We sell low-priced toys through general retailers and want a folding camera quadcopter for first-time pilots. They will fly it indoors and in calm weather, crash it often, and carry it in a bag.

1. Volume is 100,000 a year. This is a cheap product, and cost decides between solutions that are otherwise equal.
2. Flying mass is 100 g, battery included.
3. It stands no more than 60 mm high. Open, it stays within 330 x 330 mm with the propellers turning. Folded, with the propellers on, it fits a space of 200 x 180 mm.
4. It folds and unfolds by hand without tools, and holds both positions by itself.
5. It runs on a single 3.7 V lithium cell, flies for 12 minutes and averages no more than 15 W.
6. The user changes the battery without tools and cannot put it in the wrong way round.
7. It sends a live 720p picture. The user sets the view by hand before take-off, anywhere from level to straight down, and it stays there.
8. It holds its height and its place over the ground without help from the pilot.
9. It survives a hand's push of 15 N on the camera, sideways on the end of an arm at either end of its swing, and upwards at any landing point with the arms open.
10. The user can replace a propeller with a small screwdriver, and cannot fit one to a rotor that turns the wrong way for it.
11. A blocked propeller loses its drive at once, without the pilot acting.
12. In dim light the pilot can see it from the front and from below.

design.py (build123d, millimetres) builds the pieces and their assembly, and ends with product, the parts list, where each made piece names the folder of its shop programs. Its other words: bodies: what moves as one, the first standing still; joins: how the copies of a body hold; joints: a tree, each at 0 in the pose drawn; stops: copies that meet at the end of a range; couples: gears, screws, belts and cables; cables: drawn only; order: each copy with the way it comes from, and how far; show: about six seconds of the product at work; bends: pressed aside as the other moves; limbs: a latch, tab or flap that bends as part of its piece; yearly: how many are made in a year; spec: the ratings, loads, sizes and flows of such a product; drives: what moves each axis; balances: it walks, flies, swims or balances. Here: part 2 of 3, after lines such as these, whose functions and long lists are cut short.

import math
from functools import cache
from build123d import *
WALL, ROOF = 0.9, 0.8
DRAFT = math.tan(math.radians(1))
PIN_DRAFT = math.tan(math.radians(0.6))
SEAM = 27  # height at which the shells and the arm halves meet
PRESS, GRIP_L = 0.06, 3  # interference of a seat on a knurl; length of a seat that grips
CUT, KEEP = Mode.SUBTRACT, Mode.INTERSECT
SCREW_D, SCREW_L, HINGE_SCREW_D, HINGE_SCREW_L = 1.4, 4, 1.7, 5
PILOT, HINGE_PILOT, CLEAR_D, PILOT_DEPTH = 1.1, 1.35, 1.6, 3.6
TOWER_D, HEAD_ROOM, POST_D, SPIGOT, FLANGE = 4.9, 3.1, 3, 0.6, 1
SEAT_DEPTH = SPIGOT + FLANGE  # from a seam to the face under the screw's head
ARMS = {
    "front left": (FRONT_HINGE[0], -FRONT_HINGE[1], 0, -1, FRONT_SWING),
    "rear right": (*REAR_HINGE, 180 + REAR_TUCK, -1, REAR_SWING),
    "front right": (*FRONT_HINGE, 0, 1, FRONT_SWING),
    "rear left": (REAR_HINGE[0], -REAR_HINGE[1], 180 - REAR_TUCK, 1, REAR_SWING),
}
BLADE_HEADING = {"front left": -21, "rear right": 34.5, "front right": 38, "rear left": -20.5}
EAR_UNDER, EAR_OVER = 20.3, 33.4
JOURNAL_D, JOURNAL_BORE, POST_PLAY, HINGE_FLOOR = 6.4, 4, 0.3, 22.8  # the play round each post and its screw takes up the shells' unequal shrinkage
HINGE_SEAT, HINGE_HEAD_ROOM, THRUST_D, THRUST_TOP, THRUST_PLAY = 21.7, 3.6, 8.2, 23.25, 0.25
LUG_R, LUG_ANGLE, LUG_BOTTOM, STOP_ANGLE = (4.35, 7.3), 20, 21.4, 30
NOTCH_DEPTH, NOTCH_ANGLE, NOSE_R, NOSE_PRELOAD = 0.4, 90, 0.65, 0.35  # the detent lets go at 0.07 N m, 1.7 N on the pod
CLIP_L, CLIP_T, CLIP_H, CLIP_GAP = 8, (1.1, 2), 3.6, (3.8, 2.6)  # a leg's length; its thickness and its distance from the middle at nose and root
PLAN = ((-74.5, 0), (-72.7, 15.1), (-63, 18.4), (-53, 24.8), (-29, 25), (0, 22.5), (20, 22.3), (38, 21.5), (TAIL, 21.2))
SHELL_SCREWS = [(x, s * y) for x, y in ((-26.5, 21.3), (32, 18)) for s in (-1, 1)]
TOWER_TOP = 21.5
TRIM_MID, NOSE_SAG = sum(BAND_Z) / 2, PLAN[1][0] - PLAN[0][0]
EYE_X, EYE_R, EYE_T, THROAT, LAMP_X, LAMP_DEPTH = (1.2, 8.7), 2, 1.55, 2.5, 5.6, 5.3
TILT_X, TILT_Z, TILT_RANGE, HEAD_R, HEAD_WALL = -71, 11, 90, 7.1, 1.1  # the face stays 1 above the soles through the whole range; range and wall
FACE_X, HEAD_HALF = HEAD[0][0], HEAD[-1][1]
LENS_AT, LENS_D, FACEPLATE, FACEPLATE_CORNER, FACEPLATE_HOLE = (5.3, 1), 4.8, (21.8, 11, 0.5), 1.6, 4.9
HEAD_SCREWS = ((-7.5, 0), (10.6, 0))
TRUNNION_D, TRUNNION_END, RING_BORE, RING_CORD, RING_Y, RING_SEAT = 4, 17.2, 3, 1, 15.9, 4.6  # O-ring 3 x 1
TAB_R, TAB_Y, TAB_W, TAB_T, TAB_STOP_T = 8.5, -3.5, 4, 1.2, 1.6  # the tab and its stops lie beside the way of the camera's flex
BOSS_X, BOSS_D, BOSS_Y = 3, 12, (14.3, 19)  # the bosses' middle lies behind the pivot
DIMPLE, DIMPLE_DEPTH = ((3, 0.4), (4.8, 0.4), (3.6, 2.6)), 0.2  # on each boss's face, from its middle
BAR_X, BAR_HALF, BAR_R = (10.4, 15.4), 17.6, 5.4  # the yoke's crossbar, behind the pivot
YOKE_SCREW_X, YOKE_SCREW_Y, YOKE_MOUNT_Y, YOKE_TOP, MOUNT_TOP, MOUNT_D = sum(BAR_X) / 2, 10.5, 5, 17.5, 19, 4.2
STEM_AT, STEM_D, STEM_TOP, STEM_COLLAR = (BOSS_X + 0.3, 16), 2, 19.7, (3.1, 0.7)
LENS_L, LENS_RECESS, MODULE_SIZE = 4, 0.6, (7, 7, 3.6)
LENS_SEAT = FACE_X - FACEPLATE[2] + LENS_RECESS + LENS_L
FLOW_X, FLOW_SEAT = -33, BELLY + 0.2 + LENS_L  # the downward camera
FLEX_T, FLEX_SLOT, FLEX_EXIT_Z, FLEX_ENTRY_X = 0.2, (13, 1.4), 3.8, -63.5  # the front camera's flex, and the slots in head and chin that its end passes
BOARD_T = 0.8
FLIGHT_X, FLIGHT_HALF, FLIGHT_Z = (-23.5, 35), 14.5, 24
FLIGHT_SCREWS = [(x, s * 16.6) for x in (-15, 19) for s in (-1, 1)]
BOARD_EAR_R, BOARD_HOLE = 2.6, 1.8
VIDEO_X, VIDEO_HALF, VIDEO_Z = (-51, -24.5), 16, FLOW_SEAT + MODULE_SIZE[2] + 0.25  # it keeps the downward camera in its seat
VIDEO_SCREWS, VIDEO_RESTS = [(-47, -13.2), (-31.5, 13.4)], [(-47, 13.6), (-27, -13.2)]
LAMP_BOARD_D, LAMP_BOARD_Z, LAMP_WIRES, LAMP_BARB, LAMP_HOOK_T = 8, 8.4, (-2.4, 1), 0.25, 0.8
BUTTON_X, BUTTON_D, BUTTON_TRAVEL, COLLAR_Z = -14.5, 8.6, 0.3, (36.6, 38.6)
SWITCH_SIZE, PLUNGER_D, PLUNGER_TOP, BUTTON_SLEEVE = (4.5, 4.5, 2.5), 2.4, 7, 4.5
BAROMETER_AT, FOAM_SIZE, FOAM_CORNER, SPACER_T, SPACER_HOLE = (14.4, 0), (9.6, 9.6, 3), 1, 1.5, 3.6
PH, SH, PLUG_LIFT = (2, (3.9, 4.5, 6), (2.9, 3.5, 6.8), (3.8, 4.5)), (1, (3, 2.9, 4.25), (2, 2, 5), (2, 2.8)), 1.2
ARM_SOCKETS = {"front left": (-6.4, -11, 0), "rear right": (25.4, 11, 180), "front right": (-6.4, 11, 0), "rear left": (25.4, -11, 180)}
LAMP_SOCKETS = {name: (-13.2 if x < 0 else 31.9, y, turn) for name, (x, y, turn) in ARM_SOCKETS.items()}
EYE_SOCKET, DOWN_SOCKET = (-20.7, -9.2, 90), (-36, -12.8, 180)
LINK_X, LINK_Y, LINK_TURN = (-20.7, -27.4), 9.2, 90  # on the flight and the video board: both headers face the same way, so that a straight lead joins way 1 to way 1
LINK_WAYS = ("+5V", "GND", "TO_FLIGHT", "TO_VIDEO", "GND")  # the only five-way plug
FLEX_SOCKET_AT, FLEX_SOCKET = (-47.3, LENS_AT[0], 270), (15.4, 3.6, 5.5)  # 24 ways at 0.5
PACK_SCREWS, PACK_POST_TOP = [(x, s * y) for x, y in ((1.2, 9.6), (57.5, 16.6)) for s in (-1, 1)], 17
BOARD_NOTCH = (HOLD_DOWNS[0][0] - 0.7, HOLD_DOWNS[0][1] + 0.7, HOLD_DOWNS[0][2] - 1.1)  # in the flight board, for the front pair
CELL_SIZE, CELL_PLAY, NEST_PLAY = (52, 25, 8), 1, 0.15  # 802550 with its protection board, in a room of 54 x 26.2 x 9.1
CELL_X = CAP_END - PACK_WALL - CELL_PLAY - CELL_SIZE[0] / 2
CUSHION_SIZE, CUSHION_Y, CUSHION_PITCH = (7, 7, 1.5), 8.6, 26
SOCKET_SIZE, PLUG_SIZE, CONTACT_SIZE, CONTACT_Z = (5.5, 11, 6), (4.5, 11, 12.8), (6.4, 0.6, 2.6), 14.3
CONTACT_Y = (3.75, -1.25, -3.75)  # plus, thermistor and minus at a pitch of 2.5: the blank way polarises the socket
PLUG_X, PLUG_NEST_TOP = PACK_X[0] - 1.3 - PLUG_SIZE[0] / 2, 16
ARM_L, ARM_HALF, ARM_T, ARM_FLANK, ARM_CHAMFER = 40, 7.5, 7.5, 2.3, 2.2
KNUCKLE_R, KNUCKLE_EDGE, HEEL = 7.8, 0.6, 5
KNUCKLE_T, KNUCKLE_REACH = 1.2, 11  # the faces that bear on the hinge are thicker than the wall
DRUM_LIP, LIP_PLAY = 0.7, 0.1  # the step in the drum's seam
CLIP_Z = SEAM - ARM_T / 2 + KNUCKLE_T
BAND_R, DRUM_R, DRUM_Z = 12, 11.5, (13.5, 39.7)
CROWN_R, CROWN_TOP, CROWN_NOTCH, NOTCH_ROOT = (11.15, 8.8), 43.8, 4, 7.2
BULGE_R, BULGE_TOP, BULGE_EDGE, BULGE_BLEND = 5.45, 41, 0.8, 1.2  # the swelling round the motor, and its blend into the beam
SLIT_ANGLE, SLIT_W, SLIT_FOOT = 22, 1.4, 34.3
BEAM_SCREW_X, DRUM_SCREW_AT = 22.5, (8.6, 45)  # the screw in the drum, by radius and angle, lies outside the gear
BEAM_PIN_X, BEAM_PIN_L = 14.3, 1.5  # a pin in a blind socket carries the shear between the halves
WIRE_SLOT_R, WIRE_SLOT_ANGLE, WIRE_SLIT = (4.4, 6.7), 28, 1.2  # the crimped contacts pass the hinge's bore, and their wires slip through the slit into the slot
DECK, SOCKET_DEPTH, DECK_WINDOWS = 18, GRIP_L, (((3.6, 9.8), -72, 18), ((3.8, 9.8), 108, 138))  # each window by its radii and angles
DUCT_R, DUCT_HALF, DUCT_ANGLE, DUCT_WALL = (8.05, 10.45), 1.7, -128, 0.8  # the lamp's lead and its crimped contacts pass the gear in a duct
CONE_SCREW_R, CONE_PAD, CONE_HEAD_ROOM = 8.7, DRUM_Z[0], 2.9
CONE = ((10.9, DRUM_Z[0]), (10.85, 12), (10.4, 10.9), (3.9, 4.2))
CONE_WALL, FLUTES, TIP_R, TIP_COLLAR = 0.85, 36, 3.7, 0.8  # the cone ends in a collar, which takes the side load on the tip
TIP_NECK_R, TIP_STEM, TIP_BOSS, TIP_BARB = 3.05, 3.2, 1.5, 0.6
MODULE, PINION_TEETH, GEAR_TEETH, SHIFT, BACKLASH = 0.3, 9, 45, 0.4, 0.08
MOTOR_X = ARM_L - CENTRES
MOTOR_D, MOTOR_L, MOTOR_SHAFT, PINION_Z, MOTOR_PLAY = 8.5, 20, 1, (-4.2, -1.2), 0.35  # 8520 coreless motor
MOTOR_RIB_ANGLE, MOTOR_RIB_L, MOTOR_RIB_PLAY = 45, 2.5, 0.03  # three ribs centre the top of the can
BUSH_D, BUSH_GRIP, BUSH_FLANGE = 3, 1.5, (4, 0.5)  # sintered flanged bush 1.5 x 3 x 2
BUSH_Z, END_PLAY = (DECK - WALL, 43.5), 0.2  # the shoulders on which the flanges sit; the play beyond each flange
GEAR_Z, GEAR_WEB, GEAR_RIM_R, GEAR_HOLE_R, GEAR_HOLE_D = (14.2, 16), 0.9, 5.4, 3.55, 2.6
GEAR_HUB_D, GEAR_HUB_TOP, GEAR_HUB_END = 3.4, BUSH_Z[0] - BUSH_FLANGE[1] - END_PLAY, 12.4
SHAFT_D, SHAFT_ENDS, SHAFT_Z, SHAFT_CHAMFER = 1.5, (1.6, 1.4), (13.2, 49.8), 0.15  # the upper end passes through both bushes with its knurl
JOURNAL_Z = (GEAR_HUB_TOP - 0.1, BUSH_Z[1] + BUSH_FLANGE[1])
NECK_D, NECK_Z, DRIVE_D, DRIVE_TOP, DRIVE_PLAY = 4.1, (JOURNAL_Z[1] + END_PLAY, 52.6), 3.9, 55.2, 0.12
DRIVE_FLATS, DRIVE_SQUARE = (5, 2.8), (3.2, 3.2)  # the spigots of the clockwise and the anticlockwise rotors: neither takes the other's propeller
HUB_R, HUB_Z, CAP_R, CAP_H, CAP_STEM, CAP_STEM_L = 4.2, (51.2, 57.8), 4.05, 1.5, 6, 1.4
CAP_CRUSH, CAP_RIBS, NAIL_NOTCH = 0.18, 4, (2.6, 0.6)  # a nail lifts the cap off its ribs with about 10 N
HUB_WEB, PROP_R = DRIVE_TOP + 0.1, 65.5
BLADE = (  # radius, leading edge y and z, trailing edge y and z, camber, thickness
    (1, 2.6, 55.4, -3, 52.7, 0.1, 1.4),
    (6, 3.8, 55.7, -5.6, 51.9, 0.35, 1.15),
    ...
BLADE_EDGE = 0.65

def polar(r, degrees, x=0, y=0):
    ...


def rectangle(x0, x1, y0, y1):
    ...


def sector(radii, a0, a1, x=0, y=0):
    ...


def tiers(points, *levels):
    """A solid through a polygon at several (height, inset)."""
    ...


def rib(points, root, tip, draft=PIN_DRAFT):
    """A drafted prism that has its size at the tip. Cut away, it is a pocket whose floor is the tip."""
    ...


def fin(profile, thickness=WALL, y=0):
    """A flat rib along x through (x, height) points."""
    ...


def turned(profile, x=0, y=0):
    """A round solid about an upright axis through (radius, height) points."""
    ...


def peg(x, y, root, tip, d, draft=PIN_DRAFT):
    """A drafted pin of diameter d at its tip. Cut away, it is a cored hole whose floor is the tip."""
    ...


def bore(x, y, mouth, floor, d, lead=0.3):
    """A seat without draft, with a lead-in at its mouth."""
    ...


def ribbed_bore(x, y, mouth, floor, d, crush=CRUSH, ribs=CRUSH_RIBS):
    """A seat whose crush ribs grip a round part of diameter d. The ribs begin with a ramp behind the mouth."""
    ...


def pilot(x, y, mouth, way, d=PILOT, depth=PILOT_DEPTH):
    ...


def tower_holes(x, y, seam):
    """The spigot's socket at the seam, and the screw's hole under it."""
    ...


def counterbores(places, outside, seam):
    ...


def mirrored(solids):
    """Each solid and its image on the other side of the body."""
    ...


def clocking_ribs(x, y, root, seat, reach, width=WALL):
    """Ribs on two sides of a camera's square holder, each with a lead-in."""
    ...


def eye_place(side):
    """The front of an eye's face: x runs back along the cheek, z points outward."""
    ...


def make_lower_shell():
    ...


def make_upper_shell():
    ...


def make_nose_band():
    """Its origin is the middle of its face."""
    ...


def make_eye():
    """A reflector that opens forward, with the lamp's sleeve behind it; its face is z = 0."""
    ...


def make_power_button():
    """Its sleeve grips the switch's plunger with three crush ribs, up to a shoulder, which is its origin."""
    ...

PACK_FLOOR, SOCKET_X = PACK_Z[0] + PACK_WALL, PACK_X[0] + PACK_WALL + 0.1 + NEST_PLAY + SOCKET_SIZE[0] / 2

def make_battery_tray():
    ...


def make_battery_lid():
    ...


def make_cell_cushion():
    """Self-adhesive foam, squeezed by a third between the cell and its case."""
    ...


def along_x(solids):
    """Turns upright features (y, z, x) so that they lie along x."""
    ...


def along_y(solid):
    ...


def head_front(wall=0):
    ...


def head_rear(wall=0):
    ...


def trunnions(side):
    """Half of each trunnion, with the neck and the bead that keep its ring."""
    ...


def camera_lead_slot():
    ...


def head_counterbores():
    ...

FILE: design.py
@cache
def make_head_front():
    with BuildPart() as inside:
        add(along_x([*(peg(y, z, FACE_X, SPIGOT, POST_D - 0.1) for y, z in HEAD_SCREWS), peg(*LENS_AT, FACE_X, LENS_SEAT, LENS_D + 2 * HEAD_WALL + 0.1)]))
        add(along_x(clocking_ribs(*LENS_AT, FACE_X, LENS_SEAT, 2 * HEAD_R, HEAD_WALL + 0.3)))
        add(head_front(HEAD_WALL / 2), mode=KEEP)
    with BuildPart() as front:
        add(head_front())
        add(head_front(HEAD_WALL), mode=CUT)
        add([inside.part, *trunnions(-1)])
        add(along_x([*(pilot(y, z, SPIGOT, -1) for y, z in HEAD_SCREWS), bore(*LENS_AT, LENS_SEAT, FACE_X - 1, LENS_D + 0.1)]), mode=CUT)
    return front.part


@cache
def make_head_rear():
    with BuildPart() as inside:
        add(along_x([peg(y, z, HEAD_R, 0, TOWER_D) for y, z in HEAD_SCREWS]))
        add(along_x([rib(rectangle(HEAD_SCREWS[1][0], HEAD_HALF, -2.1, 2.1), HEAD_R, 0)]))
        add(head_rear(HEAD_WALL / 2), mode=KEEP)
    with BuildPart() as rear:
        add(head_rear())
        add(along_x([rib(rectangle(TAB_Y - TAB_W / 2, TAB_Y + TAB_W / 2, 0, TAB_T), HEAD_R - 1, TAB_R, 0)]))  # the stop tab
        add(head_rear(HEAD_WALL), mode=CUT)
        add([inside.part, *trunnions(1)])
        add([*head_counterbores(), camera_lead_slot()], mode=CUT)
        add(along_x([hole for y, z in HEAD_SCREWS for hole in (peg(y, z, -1, SPIGOT, POST_D + 0.15), peg(y, z, 0, SEAT_DEPTH + 0.1, CLEAR_D, 0))]), mode=CUT)
    return rear.part


@cache
def make_faceplate():
    with BuildPart() as plate:
        with BuildSketch():
            RectangleRounded(*FACEPLATE[:2], FACEPLATE_CORNER)
            with Locations((LENS_AT[0], 0)):
                Circle(FACEPLATE_HOLE / 2, mode=CUT)
        extrude(amount=FACEPLATE[2])
    return plate.part


def yoke_bar(r, x0, x1):
    reach = BAR_HALF - BAR_R
    wire = Wire([Edge.make_line((x0, -reach, r), (x0, reach, r)), Edge.make_three_point_arc((x0, reach, r), (x0, reach + r, 0), (x0, reach, -r)),
                 Edge.make_line((x0, reach, -r), (x0, -reach, -r)), Edge.make_three_point_arc((x0, -reach, -r), (x0, -reach - r, 0), (x0, -reach, r))])
    return Solid.extrude(Face(wire), (x1 - x0, 0, 0))


@cache
def yoke_rooms(side):
    """What is hollow in one half of the yoke: the crossbar, the bosses and the seats of trunnions and rings."""
    r = BOSS_D / 2 - WALL
    bar = yoke_bar(BAR_R - WALL, 0, 20) & tiers(rectangle(BAR_X[0] + WALL, BAR_X[1] - WALL, -20, 20), (-side, 0), (side * BAR_R, 0.08))
    seat = [(TRUNNION_D / 2 + 0.12, BOSS_Y[0] - 0.5), (TRUNNION_D / 2 + 0.12, RING_Y - 0.7), (RING_SEAT / 2, RING_Y - 0.7), (RING_SEAT / 2, RING_Y + 0.8)]
    room = along_y(peg(0, BOSS_X, BOSS_Y[0], BOSS_Y[1], 2 * r, 0)) & tiers(rectangle(-7, BAR_X[0], RING_Y + 0.7, BOSS_Y[1] - WALL), (-side, 0), (side * r, 0.08))
    return [bar, *mirrored([along_y(turned(seat)), room])]


def yoke_half(side):
    half = [(-7, BOSS_Y[0]), (BAR_X[0], BOSS_Y[0]), (BAR_X[0], -BOSS_Y[0]), (-7, -BOSS_Y[0]), (-7, -BOSS_Y[1]), (BAR_X[1], -BOSS_Y[1]), (BAR_X[1], BOSS_Y[1]), (-7, BOSS_Y[1])]
    with BuildPart() as yoke:
        add(yoke_bar(BAR_R, BOSS_X, BAR_X[1] + 1))
        add(mirrored([along_y(turned([(BOSS_D / 2, BOSS_Y[0] - 1), (BOSS_D / 2, BOSS_Y[1] - 0.5), (BOSS_D / 2 - 0.6, BOSS_Y[1] + 0.1)], 0, BOSS_X))]))
        add(tiers(half, (0, 0), (side * 7, 7 * DRAFT)), mode=KEEP)
        add(yoke_rooms(side), mode=CUT)
    return yoke.part


def yoke_block(y, half, side):
    """A bulkhead across the hollow crossbar."""
    return rib(rectangle(BAR_X[0] + 0.5, BAR_X[1] - 0.5, y - half, y + half), side * (BAR_R - 0.5), 0)


def yoke_counterbores():
    return counterbores([(YOKE_SCREW_X, s * YOKE_SCREW_Y) for s in (-1, 1)], -BOSS_D, 0)


def yoke_pilots():
    return [pilot(YOKE_SCREW_X, s * YOKE_MOUNT_Y, YOKE_TOP - TILT_Z, -1, HINGE_PILOT, 4.1) for s in (-1, 1)]


@cache
def make_lower_yoke():
    with BuildPart() as yoke:
        add(yoke_half(-1))
        add([yoke_block(s * YOKE_SCREW_Y, TOWER_D / 2, -1) for s in (-1, 1)])
        # two ribs on which the head's tab rests when it looks ahead
        front = HEAD_R + 0.3
        add([fin([(front, 0), (front, -1), (BAR_X[0] + 0.3, -3), (BAR_X[0] + 0.3, 0)], WALL, TAB_Y + s * (TAB_W - WALL) / 2) for s in (-1, 1)])
        add([*yoke_counterbores(), *(hole for s in (-1, 1) for hole in tower_holes(YOKE_SCREW_X, s * YOKE_SCREW_Y, 0))], mode=CUT)
    return yoke.part


@cache
def make_upper_yoke():
    with BuildPart() as yoke:
        add(yoke_half(1))
        for s in (-1, 1):
            add([yoke_block(s * YOKE_SCREW_Y, POST_D / 2, 1), peg(YOKE_SCREW_X, s * YOKE_SCREW_Y, 1, -SPIGOT, POST_D - 0.1)])
            add([rib(rectangle(BAR_X[0] + 0.5, BAR_X[1] - 0.5, s * YOKE_MOUNT_Y - MOUNT_D / 2 + 0.1, s * YOKE_MOUNT_Y + MOUNT_D / 2 - 0.1), BAR_R - 0.5, 1.9),
                 peg(YOKE_SCREW_X, s * YOKE_MOUNT_Y, BAR_R - 0.5, YOKE_TOP - TILT_Z, MOUNT_D)])
            add([peg(STEM_AT[0], s * STEM_AT[1], BOSS_D / 2 - 0.5, top, d) for top, d in ((STEM_TOP - TILT_Z, STEM_D), (BOSS_D / 2 + STEM_COLLAR[1], STEM_COLLAR[0]))])
        add(mirrored([fin([(BOSS_X + x, z) for x, z in DIMPLE], 2 * DIMPLE_DEPTH, BOSS_Y[1])]), mode=CUT)
        add([*yoke_pilots(), *(pilot(YOKE_SCREW_X, s * YOKE_SCREW_Y, -SPIGOT, 1) for s in (-1, 1))], mode=CUT)
    return yoke.part


# ---------------------------------------------------------------- arm, about its hinge; the clockwise hand has its heel at -y
ARM_SCREWS = [(BEAM_SCREW_X, 0), polar(*DRUM_SCREW_AT, ARM_L)]


def in_drum(angle, solid):
    """Turns a feature that is drawn along +x from the rotor's axis to its place in the drum."""
    return Pos(ARM_L, 0) * Rot(0, 0, angle) * solid


def beam(side, wall=0):
    """Half of the arm's eight-sided beam, or the room inside a wall."""
    def section(y, z):
        return Wire.make_polygon([(x, v, SEAM + side * z) for x, v in [(-HEEL + wall + z * DRAFT, -y), (ARM_L - 6, -y), (ARM_L - 6, y), (0, y), (0, 0), (-HEEL + wall + z * DRAFT, 0)]])
    half = ARM_HALF - wall
    return Solid.make_loft([section(half, -bool(wall)), section(half - 0.05, ARM_FLANK - wall * 0.55), section(half - ARM_CHAMFER + wall * 0.7, ARM_T / 2 - wall)], ruled=True)


def drum_radius(z, wall=0):
    return DRUM_R - wall - DRAFT * (abs(z - SEAM) - ARM_T / 2)


def bulge(side, wall=0):
    """The swelling of the drum round the motor, or the room inside it."""
    r, face = BULGE_R - wall, SEAM + side * (ARM_T / 2 - 1.2)
    if side < 0:
        end = DECK - WALL + wall if wall else DRUM_Z[0]
        return turned([(r, face), (r - DRAFT * (face - end), end)], MOTOR_X)
    edge, top = BULGE_EDGE - wall / 2, BULGE_TOP - wall
    return turned([(r, face), (r - PIN_DRAFT * (top - face), top - edge), (r - PIN_DRAFT * (top - face) - edge, top)], MOTOR_X)


@cache
def arm_rooms(side, wall=WALL):
    """The rooms that open toward the seam in the upper (1) or lower (-1) half."""
    face = SEAM + side * (ARM_T / 2 - wall)
    end = DRUM_Z[1] - wall if side > 0 else DECK - WALL + wall
    knuckle = turned([(KNUCKLE_R - wall, SEAM - side), (KNUCKLE_R - wall - 0.06, face - side * 0.3), (KNUCKLE_R - wall - 0.35, face)])
    drum = turned([(BAND_R - wall, SEAM - side), (BAND_R - wall - 0.06, face), (drum_radius(face, wall), face), (drum_radius(end, wall), end)], ARM_L)
    rooms = [knuckle, beam(side, wall), drum, bulge(side, wall)]
    if side > 0:
        crown = turned([(CROWN_R[0] - wall, DRUM_Z[1] - wall - 0.2), (CROWN_R[0] - wall - 0.02, DRUM_Z[1] - wall * 0.3), (CROWN_R[1] - wall * 0.6, CROWN_TOP - wall)], ARM_L)
        rooms.append(crown)
    return rooms


def crown_notches():
    """Four notches in the crown and a slit in the swelling, which let the motor's heat out."""
    notch = rectangle(NOTCH_ROOT, 13, -CROWN_NOTCH / 2, CROWN_NOTCH / 2)
    floors = (DRUM_Z[1], DRUM_Z[1], BULGE_TOP, DRUM_Z[1])
    slit = Pos(MOTOR_X, 0) * Rot(0, 0, 180 + SLIT_ANGLE) * rib(rectangle(BULGE_R - WALL - BULGE_EDGE, BULGE_R + 1, -SLIT_W / 2, SLIT_W / 2), CROWN_TOP + 1, SLIT_FOOT, DRAFT)
    return [*(in_drum(90 * k, rib(notch, CROWN_TOP + 1, floor, DRAFT)) for k, floor in enumerate(floors)), slit]


def arm_outside(side):
    face, end = SEAM + side * ARM_T / 2, DRUM_Z[side > 0]
    knuckle = turned([(KNUCKLE_R, SEAM), (KNUCKLE_R - 0.05, face - side * KNUCKLE_EDGE), (KNUCKLE_R - KNUCKLE_EDGE, face)])
    drum = turned([(BAND_R, SEAM), (BAND_R - 0.07, face), (DRUM_R, face), (drum_radius(end), end)], ARM_L)
    flat = ARM_HALF - ARM_CHAMFER - 0.1
    blend = turned([(BULGE_R + BULGE_BLEND + 0.2, face - side * 0.2), (BULGE_R - 0.3, face + side * (BULGE_BLEND + 0.3))], MOTOR_X) & rib(rectangle(0, MOTOR_X, -flat, flat), SEAM, end)
    return [knuckle, beam(side), drum, bulge(side), blend]


def drum_lip(play=0):
    """All within the step in the drum's seam: the lower half's lip stands inside the upper half's, and carries the shear between them."""
    return peg(ARM_L, 0, SEAM - 0.2, SEAM + DRUM_LIP + play, 2 * (BAND_R + play) - WALL - LIP_PLAY)


def beam_gusset(side):
    """It ties the screw's post to the swelling."""
    return rib(rectangle(BEAM_SCREW_X, MOTOR_X - BULGE_R + WALL - 0.1, -WALL / 2, WALL / 2), SEAM + side * (ARM_T / 2 - 0.6), SEAM + side * 0.4)


def knuckle_pad(side):
    root, face, y = SEAM + side * (ARM_T / 2 - 0.6), SEAM + side * (ARM_T / 2 - KNUCKLE_T), ARM_HALF - ARM_CHAMFER + 0.6
    plan = [(0.6 - HEEL, -y), (KNUCKLE_REACH, -y), (KNUCKLE_REACH, y), (0, y), (0, -0.6), (0.6 - HEEL, -0.6)]
    return [peg(0, 0, root, face, 2 * KNUCKLE_R - 1.4, 0), rib(plan, root, face, 0)]


def bush_seat(top):
    """It is cored from above, right through its boss: the lower one by the steel that forms the motor's socket, so that the gears' centres hold."""
    return ribbed_bore(ARM_L, 0, top, top - BUSH_GRIP, BUSH_D)


def upper_bush_room():
    return [peg(ARM_L, 0, CROWN_TOP + 1, BUSH_Z[1], BUSH_FLANGE[0] + 0.3), bush_seat(BUSH_Z[1])]


def motor_ribs():
    """Two stepped ribs keep the motor down; with a third on the swelling's wall they centre its top. Each has a lead-in."""
    r, top = MOTOR_D / 2 + MOTOR_RIB_PLAY, DECK + MOTOR_L + MOTOR_PLAY
    foot, root = top - MOTOR_RIB_L, CROWN_TOP - 0.5
    stepped = [(r - 1.3, root), (r - 1.25, top), (r, top), (r, foot + 0.6), (r + 0.4, foot), (r + 1, foot), (r + 1.1, root)]
    plain = [(r, BULGE_TOP - WALL + 0.1), (r, foot + 0.6), (r + 0.3, foot), (r + 0.3, BULGE_TOP - WALL + 0.1)]
    return [Pos(MOTOR_X, 0) * Rot(0, 0, angle) * fin(profile) for angle, profile in ((MOTOR_RIB_ANGLE, stepped), (-MOTOR_RIB_ANGLE, stepped), (180, plain))]


@cache
def make_upper_arm_cw():
    roof, (screw_r, screw_angle) = SEAM + ARM_T / 2 - WALL, DRUM_SCREW_AT
    with BuildPart() as inside:
        add([peg(*ARM_SCREWS[1], CROWN_TOP, SEAM - SPIGOT, POST_D - 0.1), in_drum(screw_angle, rib(rectangle(screw_r, BAND_R, 0.2 - POST_D / 2, POST_D / 2 - 0.2), CROWN_TOP, SEAM + DRUM_LIP + 0.3))])
        add(arm_rooms(1, WALL / 2)[2] + arm_rooms(1, WALL / 2)[4], mode=KEEP)
    with BuildPart() as arm:
        add(arm_outside(1))
        add(turned([(CROWN_R[0], DRUM_Z[1] - 0.2), (CROWN_R[0], DRUM_Z[1]), (CROWN_R[1], CROWN_TOP)], ARM_L))
        add(arm_rooms(1), mode=CUT)
        add([*crown_notches(), drum_lip(LIP_PLAY)], mode=CUT)
        add([*knuckle_pad(1), beam_gusset(1), inside.part, *motor_ribs()])
        add(peg(ARM_L, 0, CROWN_TOP - 0.5, BUSH_Z[1] - BUSH_GRIP, BUSH_FLANGE[0] + 1.2))
        add(peg(BEAM_SCREW_X, 0, roof + 0.3, SEAM - SPIGOT, POST_D - 0.1))
        add(turned([(POST_D / 2, roof + 0.3), (POST_D / 2 - 0.04, SEAM - BEAM_PIN_L + 0.3), (POST_D / 2 - 0.3, SEAM - BEAM_PIN_L)], BEAM_PIN_X))
        add(peg(CLIP_L + CLIP_T[1] / 2, 0, roof + 0.3, CLIP_Z + CLIP_H + 0.25, 1.4))  # keeps the clip down
        add([*upper_bush_room(), bore(0, 0, SEAM + ARM_T / 2 - KNUCKLE_T, SEAM + ARM_T, JOURNAL_D + 0.25)], mode=CUT)
        add([*(pilot(x, y, SEAM - SPIGOT, 1) for x, y in ARM_SCREWS), peg(BEAM_PIN_X, 0, SEAM - BEAM_PIN_L, roof, PILOT)], mode=CUT)
        with BuildSketch(Plane.XY.offset(SEAM)):  # the wires' slot and its slit
            with BuildLine() as middle:
                CenterArc((0, 0), sum(WIRE_SLOT_R) / 2, 180 - WIRE_SLOT_ANGLE, 2 * WIRE_SLOT_ANGLE)
            SlotArc(middle.edges()[0], WIRE_SLOT_R[1] - WIRE_SLOT_R[0])
            Rectangle(sum(WIRE_SLOT_R) / 2, WIRE_SLIT, align=(Align.MAX, Align.CENTER))
        extrude(amount=ARM_T, mode=CUT)
    return arm.part


def duct(wall, root, tip):
    return in_drum(DUCT_ANGLE, rib(rectangle(DUCT_R[0] - wall, DUCT_R[1] + wall, -DUCT_HALF - wall, DUCT_HALF + wall), root, tip))


@cache
def lower_arm_recesses():
    """What is sunk into the lower half from below: the room of the gears, and the screws' holes."""
    under, r = DECK - WALL, drum_radius(DRUM_Z[0], WALL)
    with BuildPart() as room:
        add([turned([(r + 0.03, DRUM_Z[0] - 1), (r - 0.03, under)], ARM_L), peg(MOTOR_X, 0, DRUM_Z[0] - 1, under, MOTOR_D + 0.2, DRAFT)])
        add([*cone_posts(under + 0.1, CONE_PAD), duct(DUCT_WALL, under + 0.1, CONE_PAD + 0.3)], mode=CUT)
    pilots = [pilot(ARM_L, s * CONE_SCREW_R, CONE_PAD, 1) for s in (-1, 1)]
    return [room.part, *pilots, *counterbores(ARM_SCREWS, DRUM_Z[0], SEAM)]


def cone_posts(root, tip):
    return mirrored([peg(ARM_L, CONE_SCREW_R, root, tip, POST_D), rib(rectangle(ARM_L - POST_D / 2 + 0.05, ARM_L + POST_D / 2 - 0.05, CONE_SCREW_R, DRUM_R - 0.7), root, tip)])

@cache
def make_lower_arm_cw():
    floor, socket, boss = SEAM - ARM_T / 2 + WALL, DECK + SOCKET_DEPTH, BUSH_Z[0] + BUSH_GRIP
    with BuildPart() as arm:
        add([*arm_outside(-1), drum_lip()])
        add(arm_rooms(-1), mode=CUT)
        add([*knuckle_pad(-1), beam_gusset(-1)])
        add([peg(MOTOR_X, 0, DECK - 0.3, socket, MOTOR_D + 2 * WALL), peg(ARM_L, 0, DECK - 0.3, boss, BUSH_D + 2 * WALL + 0.1)])
        add(rib(rectangle(MOTOR_X, ARM_L, -1.5, 1.5), DECK - 0.3, boss))
        add([peg(x, y, (DECK if x > ARM_L else floor) - 0.3, SEAM, TOWER_D) for x, y in (*ARM_SCREWS, (BEAM_PIN_X, 0))])
        # the clip's back lies between a rib, which its legs straddle, and the gusset of the pin's socket
        key = CLIP_GAP[1] - 0.1
        add([rib(rectangle(*sides), floor - 0.3, CLIP_Z + CLIP_H - 1.4, 0) for sides in ((CLIP_L - 0.1 - WALL, CLIP_L - 0.1, -key, key), (CLIP_L + CLIP_T[1] + 0.15, BEAM_PIN_X, -WALL / 2, WALL / 2))])
        # the stop lug, whose hollow inner face runs clear of the ear's thrust boss
        add(rib(sector((THRUST_D / 2, LUG_R[1]), 180 - LUG_ANGLE, 180 + LUG_ANGLE), floor - 0.3, LUG_BOTTOM, 0) - peg(0, 0, SEAM, EAR_UNDER, 2 * LUG_R[0], 0))
        add([ribbed_bore(MOTOR_X, 0, socket, DECK, MOTOR_D), peg(MOTOR_X, 0, SEAM, DRUM_Z[0], 4, 0), duct(0, DECK + 0.1, DRUM_Z[0])], mode=CUT)
        add([*lower_arm_recesses(), *(rib(sector(*window, ARM_L), DECK + 0.5, DECK - 1.5, 0) for window in DECK_WINDOWS)], mode=CUT)
        add([bush_seat(boss), bore(0, 0, SEAM - ARM_T / 2, SEAM, JOURNAL_D + 0.35)], mode=CUT)
        add([*(hole for x, y in ARM_SCREWS for hole in tower_holes(x, y, SEAM)), peg(BEAM_PIN_X, 0, SEAM, floor, POST_D)], mode=CUT)
    return arm.part


@cache
def make_upper_arm_ccw():
    with BuildPart() as arm:
        add(make_upper_arm_cw())
        mirror(about=Plane.XZ, mode=Mode.REPLACE)
    return arm.part


@cache
def make_lower_arm_ccw():
    with BuildPart() as arm:
        add(make_lower_arm_cw())
        mirror(about=Plane.XZ, mode=Mode.REPLACE)
    return arm.part


@cache
def make_detent_clip():
    """Two tapered legs whose noses drop into the journal's notches. It is drawn as moulded, with the noses NOSE_PRELOAD into the journal."""
    nose, (tip, root) = JOURNAL_D / 2 - NOTCH_DEPTH + NOSE_R - NOSE_PRELOAD, [gap + t for gap, t in zip(CLIP_GAP, CLIP_T)]
    with BuildPart() as clip:
        with BuildSketch() as plan:
            Polygon((CLIP_L, 0), (CLIP_L + CLIP_T[1], 0), (CLIP_L + CLIP_T[1], root), (-NOSE_R, tip), (-NOSE_R, nose), (NOSE_R, nose), (NOSE_R, CLIP_GAP[0]), (CLIP_L, CLIP_GAP[1]), align=None)
            fillet(plan.vertices().filter_by(lambda v: v.X > CLIP_L and v.Y > 0), CLIP_T[1])
            with Locations((0, nose)):
                Circle(NOSE_R)
            mirror(about=Plane.XZ)
        extrude(amount=CLIP_H)
    return clip.part


# ---------------------------------------------------------------- foot, about the rotor's axis
def cone_room(wall=CONE_WALL):
    (r0, z0), (r1, z1), (r2, z2), (r3, z3) = CONE
    return turned([(r0 - wall, z0 + 1), (r1 - wall, z1 + wall * 0.2), (r2 - wall * 0.9, z2 + wall * 0.55), (r3 - wall * 0.45, z3 + wall)])


def cone_recesses():
    return [peg(0, s * CONE_SCREW_R, CONE[-1][1], CONE_PAD - FLANGE, CONE_HEAD_ROOM) for s in (-1, 1)]


def lamp_board_hook():
    """It snaps over the lamp board. Both faces of its barb slope, so that it springs off the mould's core."""
    r, top, root = LAMP_BOARD_D / 2 + 0.02, LAMP_BOARD_Z + BOARD_T, CONE[-1][1]
    barb = [(r, top), (r - LAMP_BARB, top + LAMP_BARB), (r - LAMP_BARB, top + 0.45), (r + 0.15, top + 1.1)]
    return fin([(r, root), *barb, (r + LAMP_HOOK_T, top + 1.1), (r + LAMP_HOOK_T + 0.05, root)], 1.2) & rib(rectangle(0, 9, -0.55, 0.55), root, top + 1.2)


@cache
def make_foot_cone():
    (top_r, top_z), (low_r, low_z) = CONE[2:]
    with BuildPart() as inside:
        add([peg(0, s * CONE_SCREW_R, low_z, CONE_PAD, CONE_HEAD_ROOM + 2 * CONE_WALL) for s in (-1, 1)])
        add(peg(0, 0, low_z, low_z + TIP_BOSS, TIP_STEM + 2 * CONE_WALL))
        with PolarLocations(0, 4, 45):
            add(lamp_board_hook())
        with PolarLocations(LAMP_BOARD_D / 2 - 0.25, 4):  # the board's rests
            add(rib(rectangle(-0.4, 0.4, -WALL / 2, WALL / 2), low_z, LAMP_BOARD_Z))
        add(cone_room(CONE_WALL * 0.6), mode=KEEP)
    with BuildPart() as cone:
        add(turned(CONE))
        # flutes down the cone's side
        flute = ((top_r + 0.1, top_z + 0.1, 0.75, 0.12), (low_r - 0.2, low_z - 0.2, 0.29, 0.08))  # radius, height, half width, depth
        ends = [Wire.make_polygon([(r + 0.1, -w, z - 0.1), (r - deep, 0, z + deep), (r + 0.1, w, z - 0.1)]) for r, z, w, deep in flute]
        with PolarLocations(0, FLUTES, 180 / FLUTES):
            add(Solid.make_loft(ends, ruled=True), mode=CUT)
        add(turned([(low_r + 0.05, low_z - TIP_COLLAR), (low_r + 0.1, low_z + 0.3)]))
        add([cone_room(), bore(0, 0, low_z - TIP_COLLAR, low_z, 2 * TIP_NECK_R + 0.1, 0.15)], mode=CUT)
        add(inside.part)
        add([*cone_recesses(), *(peg(0, s * CONE_SCREW_R, CONE_PAD + 1, low_z, CLEAR_D, 0) for s in (-1, 1)), bore(0, 0, low_z, LAMP_BOARD_Z, TIP_STEM)], mode=CUT)
    return cone.part


@cache
def make_foot_tip():
    """A solid bumper: its neck sits in the cone's collar, and its barbed stem is pushed through the boss."""
    seat = CONE[-1][1]
    stem, shoulder, barb = TIP_STEM / 2 + 0.02, seat - TIP_COLLAR, seat + TIP_BOSS
    with BuildPart() as tip:
        with BuildSketch(Plane.XZ):
            with BuildLine():
                rim = (math.sqrt(TIP_R ** 2 - (TIP_R - shoulder) ** 2), shoulder)
                RadiusArc((0, 0), rim, -TIP_R)
                Polyline(rim, (TIP_NECK_R, shoulder), (TIP_NECK_R, seat), (stem, seat), (stem, barb),
                         (stem + TIP_BARB, barb), (stem + TIP_BARB, barb + 0.3), (stem - 0.4, barb + 1.4), (0, barb + 1.4), (0, 0))
            make_face()
        revolve(axis=Axis.Z)
    return tip.part


# ---------------------------------------------------------------- rotor, about its axis
def toothed(teeth, shift, addendum=1, backlash=0):
    """An involute gear's face at 20 degrees, with a tooth on +x."""
    pitch, angle = MODULE * teeth / 2, math.radians(20)
    base, root, tip = pitch * math.cos(angle), pitch - MODULE * (1.4 - shift), pitch + MODULE * (addendum + shift)
    def half_angle(r):
        roll = math.acos(min(base / r, 1))
        return math.degrees((MODULE * (math.pi / 2 + 2 * shift * math.tan(angle)) - backlash) / (2 * pitch) + math.tan(angle) - angle - math.tan(roll) + roll)
    radii, edges = (root, (max(base, root) + tip) / 2, tip), []
    for k in range(teeth):
        a, step = 360 * k / teeth, 360 / teeth
        rising, falling = [polar(r, a - half_angle(r)) for r in radii], [polar(r, a + half_angle(r)) for r in radii[::-1]]
        edges += [Edge.make_three_point_arc(*rising), Edge.make_line(rising[2], falling[0]), Edge.make_three_point_arc(*falling),
                  Edge.make_line(falling[2], polar(root, a + step - half_angle(root)))]
    return Face(Wire(edges))


@cache
def make_main_gear():
    with BuildPart() as gear:
        with BuildSketch(Plane.XY.offset(GEAR_Z[0])):
            add(toothed(GEAR_TEETH, -SHIFT, backlash=BACKLASH))
            with PolarLocations(GEAR_HOLE_R, 6, 30):
                Circle(GEAR_HOLE_D / 2, mode=CUT)
        extrude(amount=GEAR_Z[1] - GEAR_Z[0])
        add(gear_dish(), mode=CUT)
        add([peg(0, 0, GEAR_Z[0], end, GEAR_HUB_D) for end in (GEAR_HUB_END, GEAR_HUB_TOP)])
        add(bore(0, 0, GEAR_HUB_TOP, SHAFT_Z[0], SHAFT_ENDS[0] - PRESS), mode=CUT)  # the shaft is pressed in to the bore's floor
    return gear.part


def gear_dish():
    return peg(0, 0, GEAR_Z[1] + 1, GEAR_Z[0] + GEAR_WEB, 2 * GEAR_RIM_R)


def shaft_profile(journal):
    """Radius and height along the shaft, for a diameter of its journal."""
    (low, high), c = [d / 2 for d in SHAFT_ENDS], SHAFT_CHAMFER
    rows = [(low - c, SHAFT_Z[0]), (low, SHAFT_Z[0] + c), (low, JOURNAL_Z[0]), (journal / 2, JOURNAL_Z[0]), (journal / 2, JOURNAL_Z[1] - c), (high, JOURNAL_Z[1]), (high, SHAFT_Z[1] - c), (high - c, SHAFT_Z[1])]
    return [(r, z - SHAFT_Z[0]) for r, z in dict.fromkeys(rows)]


@cache
def make_rotor_shaft():
    """Both ends have a fine straight knurl, for the gear and for the propeller's seat; its crests stand 0.04 proud."""
    with BuildPart() as shaft:
        add(turned(shaft_profile(SHAFT_D)))
    return shaft.part


def spigot(flats, root, tip, play=0):
    """The round spigot with flats that turns the propeller, so that the screw carries no torque."""
    x, y = ((side + play) / 2 for side in flats)
    return peg(0, 0, root, tip, DRIVE_D + play) & rib(rectangle(-x, x, -y, y), root, tip)


def propeller_seat(flats):
    """It is pressed on until the shaft meets its bore's floor, as in the gear: the shaft's length sets the end play."""
    with BuildPart() as seat:
        add(peg(0, 0, NECK_Z[1], NECK_Z[0], NECK_D - 0.1))
        add(spigot(flats, NECK_Z[1], DRIVE_TOP))
        add([bore(0, 0, NECK_Z[0], SHAFT_Z[1], SHAFT_ENDS[1] - PRESS), pilot(0, 0, DRIVE_TOP, -1)], mode=CUT)
    return seat.part


@cache
def make_propeller_seat():
    return propeller_seat(DRIVE_FLATS)


@cache
def make_square_seat():
    return propeller_seat(DRIVE_SQUARE)


def blade_section(r, lead_y, lead_z, trail_y, trail_z, camber, thickness):
    def skin(s):
        return [(r, lead_y, lead_z + s * BLADE_EDGE / 2), (r, (lead_y + trail_y) / 2, (lead_z + trail_z) / 2 + camber + s * thickness / 2), (r, trail_y, trail_z + s * BLADE_EDGE / 2)]
    top, under = skin(1), skin(-1)
    return Wire([Edge.make_three_point_arc(*top), Edge.make_line(top[2], under[2]), Edge.make_three_point_arc(*under[::-1]), Edge.make_line(under[0], top[0])])


@cache
def hub_and_blades():
    """Those of the anticlockwise propeller, without the socket for its spigot."""
    with BuildPart() as blade:
        add(Solid.make_loft([blade_section(*row) for row in BLADE]))
        # the tip is raked back from the leading edge, and rounded
        with BuildSketch(Plane.XY.offset(HUB_Z[0] - 5)) as plan:
            Polygon((0, -20), (PROP_R - 12, -20), (PROP_R - 12, -6.9), (PROP_R - 1.5, -4.9), (PROP_R + 0.6, 3.6), (PROP_R - 12, 5.6), (PROP_R - 12, 20), (0, 20), align=None)
            fillet(plan.vertices().filter_by(lambda v: v.X > PROP_R - 5), 2.2)
        extrude(amount=15, mode=KEEP)
    width, depth = NAIL_NOTCH
    with BuildPart() as propeller:
        add(turned([(HUB_R - 0.06, HUB_Z[0]), (HUB_R, sum(HUB_Z) / 2), (HUB_R - 0.06, HUB_Z[1])]))
        with PolarLocations(0, 2):
            add(blade.part)
        add([peg(0, 0, HUB_Z[0] - 1, NECK_Z[1], 2 * (HUB_R - WALL) - 0.1), peg(0, 0, HUB_Z[1], HUB_Z[0], CLEAR_D, 0)], mode=CUT)
        add(ribbed_bore(0, 0, HUB_Z[1], HUB_WEB + WALL, CAP_STEM, CAP_CRUSH, CAP_RIBS), mode=CUT)
        add(rib(rectangle(-width / 2, width / 2, -HUB_R - 1, HUB_R + 1), HUB_Z[1] + 1, HUB_Z[1] - depth, DRAFT), mode=CUT)
    return propeller.part


@cache
def make_propeller_ccw():
    with BuildPart() as propeller:
        add(hub_and_blades())
        add(spigot(DRIVE_SQUARE, NECK_Z[1] - 1, HUB_WEB, DRIVE_PLAY), mode=CUT)
    return propeller.part


@cache
def make_propeller_cw():
    with BuildPart() as propeller:
        add(hub_and_blades())
        mirror(about=Plane.XZ, mode=Mode.REPLACE)
        add(spigot(DRIVE_FLATS, NECK_Z[1] - 1, HUB_WEB, DRIVE_PLAY), mode=CUT)
    return propeller.part


@cache
def make_hub_cap():
    """It is flat, to keep the craft under 60 high. Its origin is the middle of the face that sits on the hub."""
    stem, inner = CAP_STEM / 2, CAP_STEM / 2 - WALL
    with BuildPart() as cap:
        add(turned([(inner - 0.04, CAP_H - WALL), (inner, -CAP_STEM_L), (stem - 0.2, -CAP_STEM_L), (stem, 0.3 - CAP_STEM_L), (stem, 0), (CAP_R, 0), (CAP_R, CAP_H - 0.4), (CAP_R - 0.4, CAP_H)]))
    return cap.part


# ---------------------------------------------------------------- boards, bare
@cache
def make_flight_board():
    with BuildPart() as board:
        with BuildSketch() as plan:
            with Locations((sum(FLIGHT_X) / 2, 0)):
                Rectangle(FLIGHT_X[1] - FLIGHT_X[0], 2 * FLIGHT_HALF)
            with Locations([(x, 0) for x, _ in FLIGHT_SCREWS[::2]]):
                SlotCenterToCenter(2 * FLIGHT_SCREWS[1][1], 2 * BOARD_EAR_R, rotation=90)
            fillet(plan.vertices().filter_by(lambda v: abs(abs(v.Y) - FLIGHT_HALF) < 0.01), 1)
            with Locations(FLIGHT_SCREWS):
                Circle(BOARD_HOLE / 2, mode=CUT)
            x0, x1, y = BOARD_NOTCH
            with Locations([((x0 + x1) / 2, s * FLIGHT_HALF) for s in (-1, 1)]):
                RectangleRounded(x1 - x0, 2 * (FLIGHT_HALF - y), 1, mode=CUT)
        extrude(amount=BOARD_T)
    return board.part


@cache
def make_video_board():
    with BuildPart() as board:
        with BuildSketch():
            with Locations((sum(VIDEO_X) / 2, 0)):
                RectangleRounded(VIDEO_X[1] - VIDEO_X[0], 2 * VIDEO_HALF, 1.5)
            with Locations(VIDEO_SCREWS):
                Circle(BOARD_HOLE / 2, mode=CUT)
        extrude(amount=BOARD_T)
    return board.part


@cache
def make_lamp_board():
    with BuildPart() as board:
        Cylinder(LAMP_BOARD_D / 2, BOARD_T, align=(Align.CENTER, Align.CENTER, Align.MIN))
    return board.part


@cache
def make_barometer_spacer():
    """A ring of double-sided foam tape round the sensor. It is the pad's only adhesive, so that none lies over the sensor's port."""
    with BuildPart() as spacer:
        with BuildSketch():
            RectangleRounded(*FOAM_SIZE[:2], FOAM_CORNER)
            Circle(SPACER_HOLE / 2, mode=CUT)
        extrude(amount=SPACER_T)
    return spacer.part


@cache
def make_barometer_foam():
    """A pad of plain open-cell foam, 0.5 above the sensor, against draughts and light."""
    with BuildPart() as foam:
        with BuildSketch():
            RectangleRounded(*FOAM_SIZE[:2], FOAM_CORNER)
        extrude(amount=FOAM_SIZE[2])
    return foam.part


# ---------------------------------------------------------------- bought parts
UP = (Align.CENTER, Align.CENTER, Align.MIN)


def make_screw(d=SCREW_D, length=SCREW_L):
    head = round(1.9 * d, 1) / 2
    with BuildPart() as screw:
        add(turned([(0.15, -length), (d / 2, 0.8 * d - length), (d / 2, 0), (head, 0), (head, 0.48 * d), (head * 0.7, 0.83 * d)]))
        with Locations((0, 0, 0.35 * d)):
            Box(1.1 * d, 0.22 * d, d, align=UP, mode=CUT)
            Box(0.22 * d, 1.1 * d, d, align=UP, mode=CUT)
    return screw.part


def make_motor_can():
    """Its origin is the middle of its front face, which looks down."""
    with BuildPart() as can:
        Cylinder(MOTOR_D / 2, MOTOR_L, align=UP)
        chamfer(can.edges().filter_by(GeomType.CIRCLE), 0.3)
        Cylinder(MOTOR_SHAFT / 2 + 0.02, MOTOR_L - 2, align=UP, mode=CUT)
        with Locations((0, 0, 2)):
            Cylinder(3.8, MOTOR_L - 6, align=UP, mode=CUT)
    return can.part


def make_motor_rotor():
    with BuildPart() as rotor:
        with BuildSketch(Plane.XY.offset(PINION_Z[0])):
            add(toothed(PINION_TEETH, SHIFT, 0.9))
        extrude(amount=PINION_Z[1] - PINION_Z[0])
        add(turned([(MOTOR_SHAFT / 2, PINION_Z[1]), (MOTOR_SHAFT / 2, 2.05), (3.6, 2.05), (3.6, MOTOR_L - 4.05), (MOTOR_SHAFT / 2, MOTOR_L - 4.05), (MOTOR_SHAFT / 2, MOTOR_L - 2.3)]))
    return rotor.part


def make_bush():
    """Its origin is the middle of the flange's shoulder."""
    (flange, t), r = BUSH_FLANGE, BUSH_D / 2
    with BuildPart() as bush:
        add(turned([(flange / 2, -t), (flange / 2, 0), (r, 0), (r, BUSH_GRIP - 0.2), (r - 0.2, BUSH_GRIP)]))
        Cylinder(SHAFT_D / 2 + 0.02, 2 * BUSH_GRIP, mode=CUT)
    return bush.part


def make_friction_ring():
    with BuildPart() as ring:
        Torus((RING_BORE + RING_CORD) / 2, RING_CORD / 2)
    return ring.part


def make_eye_lamp():
    with BuildPart() as lamp:
        add(turned([(1.9, 0), (1.9, 1), (1.5, 1), (1.5, 3.66)]))
        with Locations((0, 0, 3.66)):
            Sphere(1.5)
        Box(3, 0.5, 4, align=(Align.CENTER, Align.CENTER, Align.MAX))
    return lamp.part


def make_camera_module():
    """Its origin is the middle of the holder's face; it looks along +z."""
    with BuildPart() as camera:
        Box(*MODULE_SIZE, align=(Align.CENTER, Align.CENTER, Align.MAX))
        add(turned([(LENS_D / 2, 0), (LENS_D / 2, LENS_L - 0.2), (LENS_D / 2 - 0.2, LENS_L)]))
        add(turned([(1.7, LENS_L), (1, LENS_L - 0.4)]), mode=CUT)
    return camera.part


def make_cell():
    with BuildPart() as cell:
        Box(*CELL_SIZE, align=UP)
        fillet(cell.edges().filter_by(Axis.X), 2)
    return cell.part


def make_battery_socket():
    """Its three slots flare toward the blades."""
    mouth, (_, thick, high) = -SOCKET_SIZE[0] / 2, CONTACT_SIZE
    z = CONTACT_Z - PACK_FLOOR
    with BuildPart() as socket:
        Box(*SOCKET_SIZE, align=UP)
        add(along_x([tiers(rectangle(y - thick / 2, y + thick / 2, z - high / 2 - 0.4, z + high / 2 + 0.4), (mouth, -0.6), (mouth + 0.9, 0), (-mouth - 0.8, 0)) for y in CONTACT_Y]), mode=CUT)
    return socket.part


def make_battery_plug():
    """It hangs under the flight board, with its pointed blades toward the tail."""
    face, (length, thick, high) = PLUG_SIZE[0] / 2, CONTACT_SIZE
    edge = [(face, high / 2), (face + length - 0.8, high / 2), (face + length, high / 2 - 0.6)]
    with BuildPart() as plug:
        Box(*PLUG_SIZE, align=(Align.CENTER, Align.CENTER, Align.MAX))
        add([Pos(0, 0, CONTACT_Z - FLIGHT_Z) * fin([*edge, *((x, -z) for x, z in edge[::-1])], thick, y) for y in CONTACT_Y])
    return plug.part


def make_switch_body():
    with BuildPart() as body:
        Box(*SWITCH_SIZE, align=UP)
        add(turned([(PLUNGER_D / 2 + 0.45, 1 - BUTTON_TRAVEL), (PLUNGER_D / 2 + 0.45, 2), (PLUNGER_D / 2 + 0.05, 2), (PLUNGER_D / 2 + 0.05, SWITCH_SIZE[2])]), mode=CUT)
    return body.part


def make_switch_plunger():
    with BuildPart() as plunger:
        add(turned([(PLUNGER_D / 2 + 0.4, 1), (PLUNGER_D / 2 + 0.4, 2), (PLUNGER_D / 2, 2), (PLUNGER_D / 2, PLUNGER_TOP)]))
    return plunger.part


def make_plug(series, ways, shrink=0):
    """A plug's housing as it stands in its header, with its head above it: way 1 lies at -x, and the key at -y."""
    pitch, (*_, mouth), (ends, depth, height), (head_ends, head_depth) = series
    with BuildPart() as plug:
        with Locations((0, 0, PLUG_LIFT)):
            Box((ways - 1) * pitch + ends - shrink, depth - shrink, height, align=UP)
            with Locations((0, -depth / 2)):
                Box(0.6, 0.6, height, align=UP)
        with Locations((0, 0, mouth)):
            Box((ways - 1) * pitch + head_ends, head_depth, PLUG_LIFT + height - mouth, align=UP)
    return plug.part


def make_socket(series, ways):
    pitch, (ends, depth, height), *_ = series
    with BuildPart() as socket:
        Box((ways - 1) * pitch + ends, depth, height, align=UP)
        add(make_plug(series, ways, 0.04), mode=CUT)
    return socket.part


def make_flex_socket():
    with BuildPart() as socket:
        Box(*FLEX_SOCKET, align=UP)
        with Locations((0, 0, 2)):
            Box(FLEX_SLOT[0] - 0.4, 2 * FLEX_T, FLEX_SOCKET[2], align=UP, mode=CUT)
    return socket.part


# ---------------------------------------------------------------- places
FLIP = Rot(180, 0, 0)
ARM_AT = {name: Location((x, y, 0), (0, 0, heading)) for name, (x, y, heading, *_) in ARMS.items()}
POD_AT = {name: place * Pos(ARM_L, 0) for name, place in ARM_AT.items()}
ROTOR_AT = {name: Location(place.position, (0, 0, BLADE_HEADING[name])) for name, place in POD_AT.items()}
CW, CCW = list(ARMS)[:2], list(ARMS)[2:]
PIVOT = Pos(TILT_X, 0, TILT_Z)
FORWARD = Plane((0, 0, 0), (0, 1, 0), (-1, 0, 0)).location
BOARD_TOP = FLIGHT_Z + BOARD_T


def header_at(x, y, turn, board=FLIGHT_Z):
    return Pos(x, y, board + BOARD_T) * Rot(0, 0, turn)


LINK_AT = [header_at(x, LINK_Y, LINK_TURN, board) for x, board in zip(LINK_X, (FLIGHT_Z, VIDEO_Z))]
SIGNAL_AT, FLEX_AT = [header_at(*EYE_SOCKET), header_at(*DOWN_SOCKET, VIDEO_Z)], header_at(*FLEX_SOCKET_AT, VIDEO_Z)
CUSHIONS_AT = [Pos(CELL_X + end * CELL_SIZE[0] / 2, s * CUSHION_Y, PACK_FLOOR + CELL_SIZE[2] / 2) * Rot(0, 90 * end, 0) for end in (-1, 1) for s in (-1, 1)]
CUSHIONS_AT += [Pos(CELL_X + s * CUSHION_PITCH / 2, 0, PACK_FLOOR + CELL_SIZE[2]) for s in (-1, 1)]

if __name__ == "__main__":
    screw, long_screw, bush, can, rotor, camera = make_screw(), make_screw(HINGE_SCREW_D, HINGE_SCREW_L), make_bush(), make_motor_can(), make_motor_rotor(), make_camera_module()
    assembly = Compound(children=[
        Location() * make_lower_shell(),  # Lower shell-1
        Location() * make_upper_shell(),  # Upper shell-1
        Pos(PLAN[0][0], 0, TRIM_MID) * make_nose_band(),  # Nose band-1
        *[eye_place(s) * make_eye() for s in (-1, 1)],  # Eye
        *[eye_place(s) * Pos(LAMP_X, 0, -LAMP_DEPTH) * Rot(0, 0, 90) * make_eye_lamp() for s in (-1, 1)],  # Eye lamp
        *[Pos(x, y, TOWER_TOP - SEAT_DEPTH) * FLIP * screw for x, y in SHELL_SCREWS],  # Shell screw
        *[place * Pos(0, 0, HINGE_SEAT) * FLIP * long_screw for place in ARM_AT.values()],  # Hinge screw
        Pos(BUTTON_X, 0, BOARD_TOP + PLUNGER_TOP) * make_power_button(),  # Power button-1
        Pos(0, 0, FLIGHT_Z) * make_flight_board(),  # Flight board-1
        Pos(0, 0, VIDEO_Z) * make_video_board(),  # Video board-1
        *[Pos(x, y, z + BOARD_T) * screw for places, z in ((FLIGHT_SCREWS, FLIGHT_Z), (VIDEO_SCREWS, VIDEO_Z)) for x, y in places],  # Board screw
        Pos(*BAROMETER_AT, BOARD_TOP) * make_barometer_spacer(),  # Barometer spacer-1
        Pos(*BAROMETER_AT, BOARD_TOP + SPACER_T) * make_barometer_foam(),  # Barometer foam-1
        Pos(BUTTON_X, 0, BOARD_TOP) * make_switch_body(),  # Switch body-1
        Pos(BUTTON_X, 0, BOARD_TOP) * make_switch_plunger(),  # Switch plunger-1
        Pos(PLUG_X, 0, FLIGHT_Z) * make_battery_plug(),  # Battery plug-1
        *[header_at(*ARM_SOCKETS[name]) * make_socket(PH, 2) for name in ARMS],  # Arm socket
        *[header_at(*ARM_SOCKETS[name]) * make_plug(PH, 2) for name in ARMS],  # Arm plug
        *[header_at(*LAMP_SOCKETS[name]) * make_socket(SH, 2) for name in ARMS],  # Lamp socket
        *[header_at(*LAMP_SOCKETS[name]) * make_plug(SH, 2) for name in ARMS],  # Lamp plug
        *[place * make_socket(SH, 4) for place in SIGNAL_AT],  # Signal socket
        *[place * make_plug(SH, 4) for place in SIGNAL_AT],  # Signal plug
        *[place * make_socket(SH, len(LINK_WAYS)) for place in LINK_AT],  # Link socket
        *[place * make_plug(SH, len(LINK_WAYS)) for place in LINK_AT],  # Link plug
        FLEX_AT * make_flex_socket(),  # Flex socket-1
        Pos(FLOW_X, 0, FLOW_SEAT) * FLIP * camera,  # Down camera-1
        Location() * make_battery_tray(),  # Battery tray-1
        Location() * make_battery_lid(),  # Battery lid-1
        Pos(CELL_X, 0, PACK_FLOOR) * make_cell(),  # Cell-1
        *[place * make_cell_cushion() for place in CUSHIONS_AT],  # Cell cushion
        Pos(SOCKET_X, 0, PACK_FLOOR) * make_battery_socket(),  # Battery socket-1
        *[Pos(x, y, PACK_POST_TOP + FLANGE) * screw for x, y in PACK_SCREWS],  # Pack screw
        PIVOT * make_upper_yoke(),  # Upper yoke-1
        PIVOT * make_lower_yoke(),  # Lower yoke-1
        *[PIVOT * Pos(YOKE_SCREW_X, s * YOKE_SCREW_Y, -SEAT_DEPTH) * FLIP * screw for s in (-1, 1)],  # Yoke screw
        *[Pos(TILT_X + YOKE_SCREW_X, s * YOKE_MOUNT_Y, MOUNT_TOP) * long_screw for s in (-1, 1)],  # Mount screw
        PIVOT * make_head_front(),  # Head front-1
        PIVOT * make_head_rear(),  # Head rear-1
        *[PIVOT * Pos(SEAT_DEPTH, y, z) * Rot(0, 90, 0) * screw for y, z in HEAD_SCREWS],  # Head screw
        PIVOT * Pos(FACE_X, 0, LENS_AT[1]) * FORWARD * make_faceplate(),  # Faceplate-1
        PIVOT * Pos(LENS_SEAT, *LENS_AT) * FORWARD * camera,  # Front camera-1
        *[PIVOT * Pos(0, s * RING_Y, 0) * Rot(90, 0, 0) * make_friction_ring() for s in (-1, 1)],  # Friction ring
        *[ARM_AT[name] * make_lower_arm_cw() for name in CW],  # Lower arm CW
        *[ARM_AT[name] * make_lower_arm_ccw() for name in CCW],  # Lower arm CCW
        *[ARM_AT[name] * make_upper_arm_cw() for name in CW],  # Upper arm CW
        *[ARM_AT[name] * make_upper_arm_ccw() for name in CCW],  # Upper arm CCW
        *[ARM_AT[name] * Pos(x, y if name in CW else -y, SEAM - SEAT_DEPTH) * FLIP * screw for name in ARMS for x, y in ARM_SCREWS],  # Arm screw
        *[place * Pos(0, 0, CLIP_Z) * make_detent_clip() for place in ARM_AT.values()],  # Detent clip
        *[place * Pos(MOTOR_X, 0, DECK) * can for place in ARM_AT.values()],  # Motor can
        *[place * Pos(MOTOR_X, 0, DECK) * rotor for place in ARM_AT.values()],  # Motor rotor
        *[place * Pos(0, 0, z) * turn * bush for place in POD_AT.values() for z, turn in zip(BUSH_Z, (Location(), FLIP))],  # Bush
        *[place * make_main_gear() for place in POD_AT.values()],  # Main gear
        *[place * Pos(0, 0, SHAFT_Z[0]) * make_rotor_shaft() for place in POD_AT.values()],  # Rotor shaft
        *[place * make_foot_cone() for place in POD_AT.values()],  # Foot cone
        *[place * make_foot_tip() for place in POD_AT.values()],  # Foot tip
        *[place * Pos(0, 0, LAMP_BOARD_Z + BOARD_T) * FLIP * make_lamp_board() for place in POD_AT.values()],  # Lamp board
        *[place * Pos(0, s * CONE_SCREW_R, CONE_PAD - FLANGE) * FLIP * screw for place in POD_AT.values() for s in (-1, 1)],  # Cone screw
        *[ROTOR_AT[name] * make_propeller_seat() for name in CW],  # Propeller seat
        *[ROTOR_AT[name] * make_square_seat() for name in CCW],  # Square seat
        *[ROTOR_AT[name] * make_propeller_cw() for name in CW],  # Propeller CW
        *[ROTOR_AT[name] * make_propeller_ccw() for name in CCW],  # Propeller CCW

        *[place * Pos(0, 0, HUB_WEB + WALL) * screw for place in ROTOR_AT.values()],  # Propeller screw
        *[place * Pos(0, 0, HUB_Z[1]) * make_hub_cap() for place in ROTOR_AT.values()],  # Hub cap
    ])


# ---------------------------------------------------------------- the product
def made(name, material, finish, **more):
    return {name: {"folder": name.lower().replace(" ", "_"), "material": material, "finish": finish, **more}}


BLACK, SILVER = "#17171a plastic", "#d5d8dc paint"
SMALL_SCREW, LONG_SCREW = f"TAPPING {SCREW_D}x{SCREW_L}", f"TAPPING {HINGE_SCREW_D}x{HINGE_SCREW_L}"
MOTOR = "8520 coreless brushed motor 3.7 V 6 W with 9-tooth pinion, module 0.3"
SWITCH = "tactile push switch 4.5 x 4.5 x 7, 12 V 50 mA"
PIECES = {
    **{k: v for name in ("Lower shell", "Upper shell", "Upper yoke", "Lower yoke", "Lower arm CW", "Lower arm CCW", "Upper arm CW", "Upper arm CCW",
                         "Battery tray", "Battery lid", "Power button") for k, v in made(name, "PP", BLACK).items()},
    **made("Head front", "ABS", BLACK), **made("Head rear", "ABS", BLACK),
    **made("Nose band", "ABS", SILVER), **made("Eye", "ABS", SILVER), **made("Hub cap", "ABS", "chrome"),
    **made("Faceplate", "PC", "#8d9094 plastic"),
    **made("Detent clip", "acetal (POM)", "white plastic", flexible=True), **made("Main gear", "acetal (POM)", "white plastic"),
    **made("Propeller seat", "acetal (POM)", BLACK), **made("Square seat", "acetal (POM)", BLACK), **made("Propeller CW", "PP", BLACK), **made("Propeller CCW", "PP", BLACK),
    **made("Foot cone", "PP", "#2e2a26 translucent plastic"), **made("Foot tip", "TPE", "black rubber"),
    **made("Rotor shaft", "stainless steel 420", "stainless steel"), **made("Barometer foam", "foam", "dark grey foam"),
    **made("Barometer spacer", "foam", "black foam"), **made("Cell cushion", "foam", "black foam"),
    **made("Flight board", "FR4", "green"), **made("Video board", "FR4", "green"), **made("Lamp board", "FR4", "white"),
    **{name: {"bought": SMALL_SCREW, "finish": "blackened steel"} for name in ("Shell screw", "Board screw", "Yoke screw", "Head screw", "Arm screw", "Cone screw", "Propeller screw", "Pack screw")},
    **{name: {"bought": LONG_SCREW, "finish": "blackened steel"} for name in ("Hinge screw", "Mount screw")},
    "Eye lamp": {"bought": "LED 3", "finish": "clear"},
    "Friction ring": {"bought": f"ORING {RING_BORE}x{RING_CORD}", "material": "rubber NBR"},
    "Motor can": {"bought": MOTOR, "material": "steel", "finish": "nickel", "grams": 5},
    "Motor rotor": {"bought": MOTOR, "material": "brass", "finish": "brass", "grams": 1},
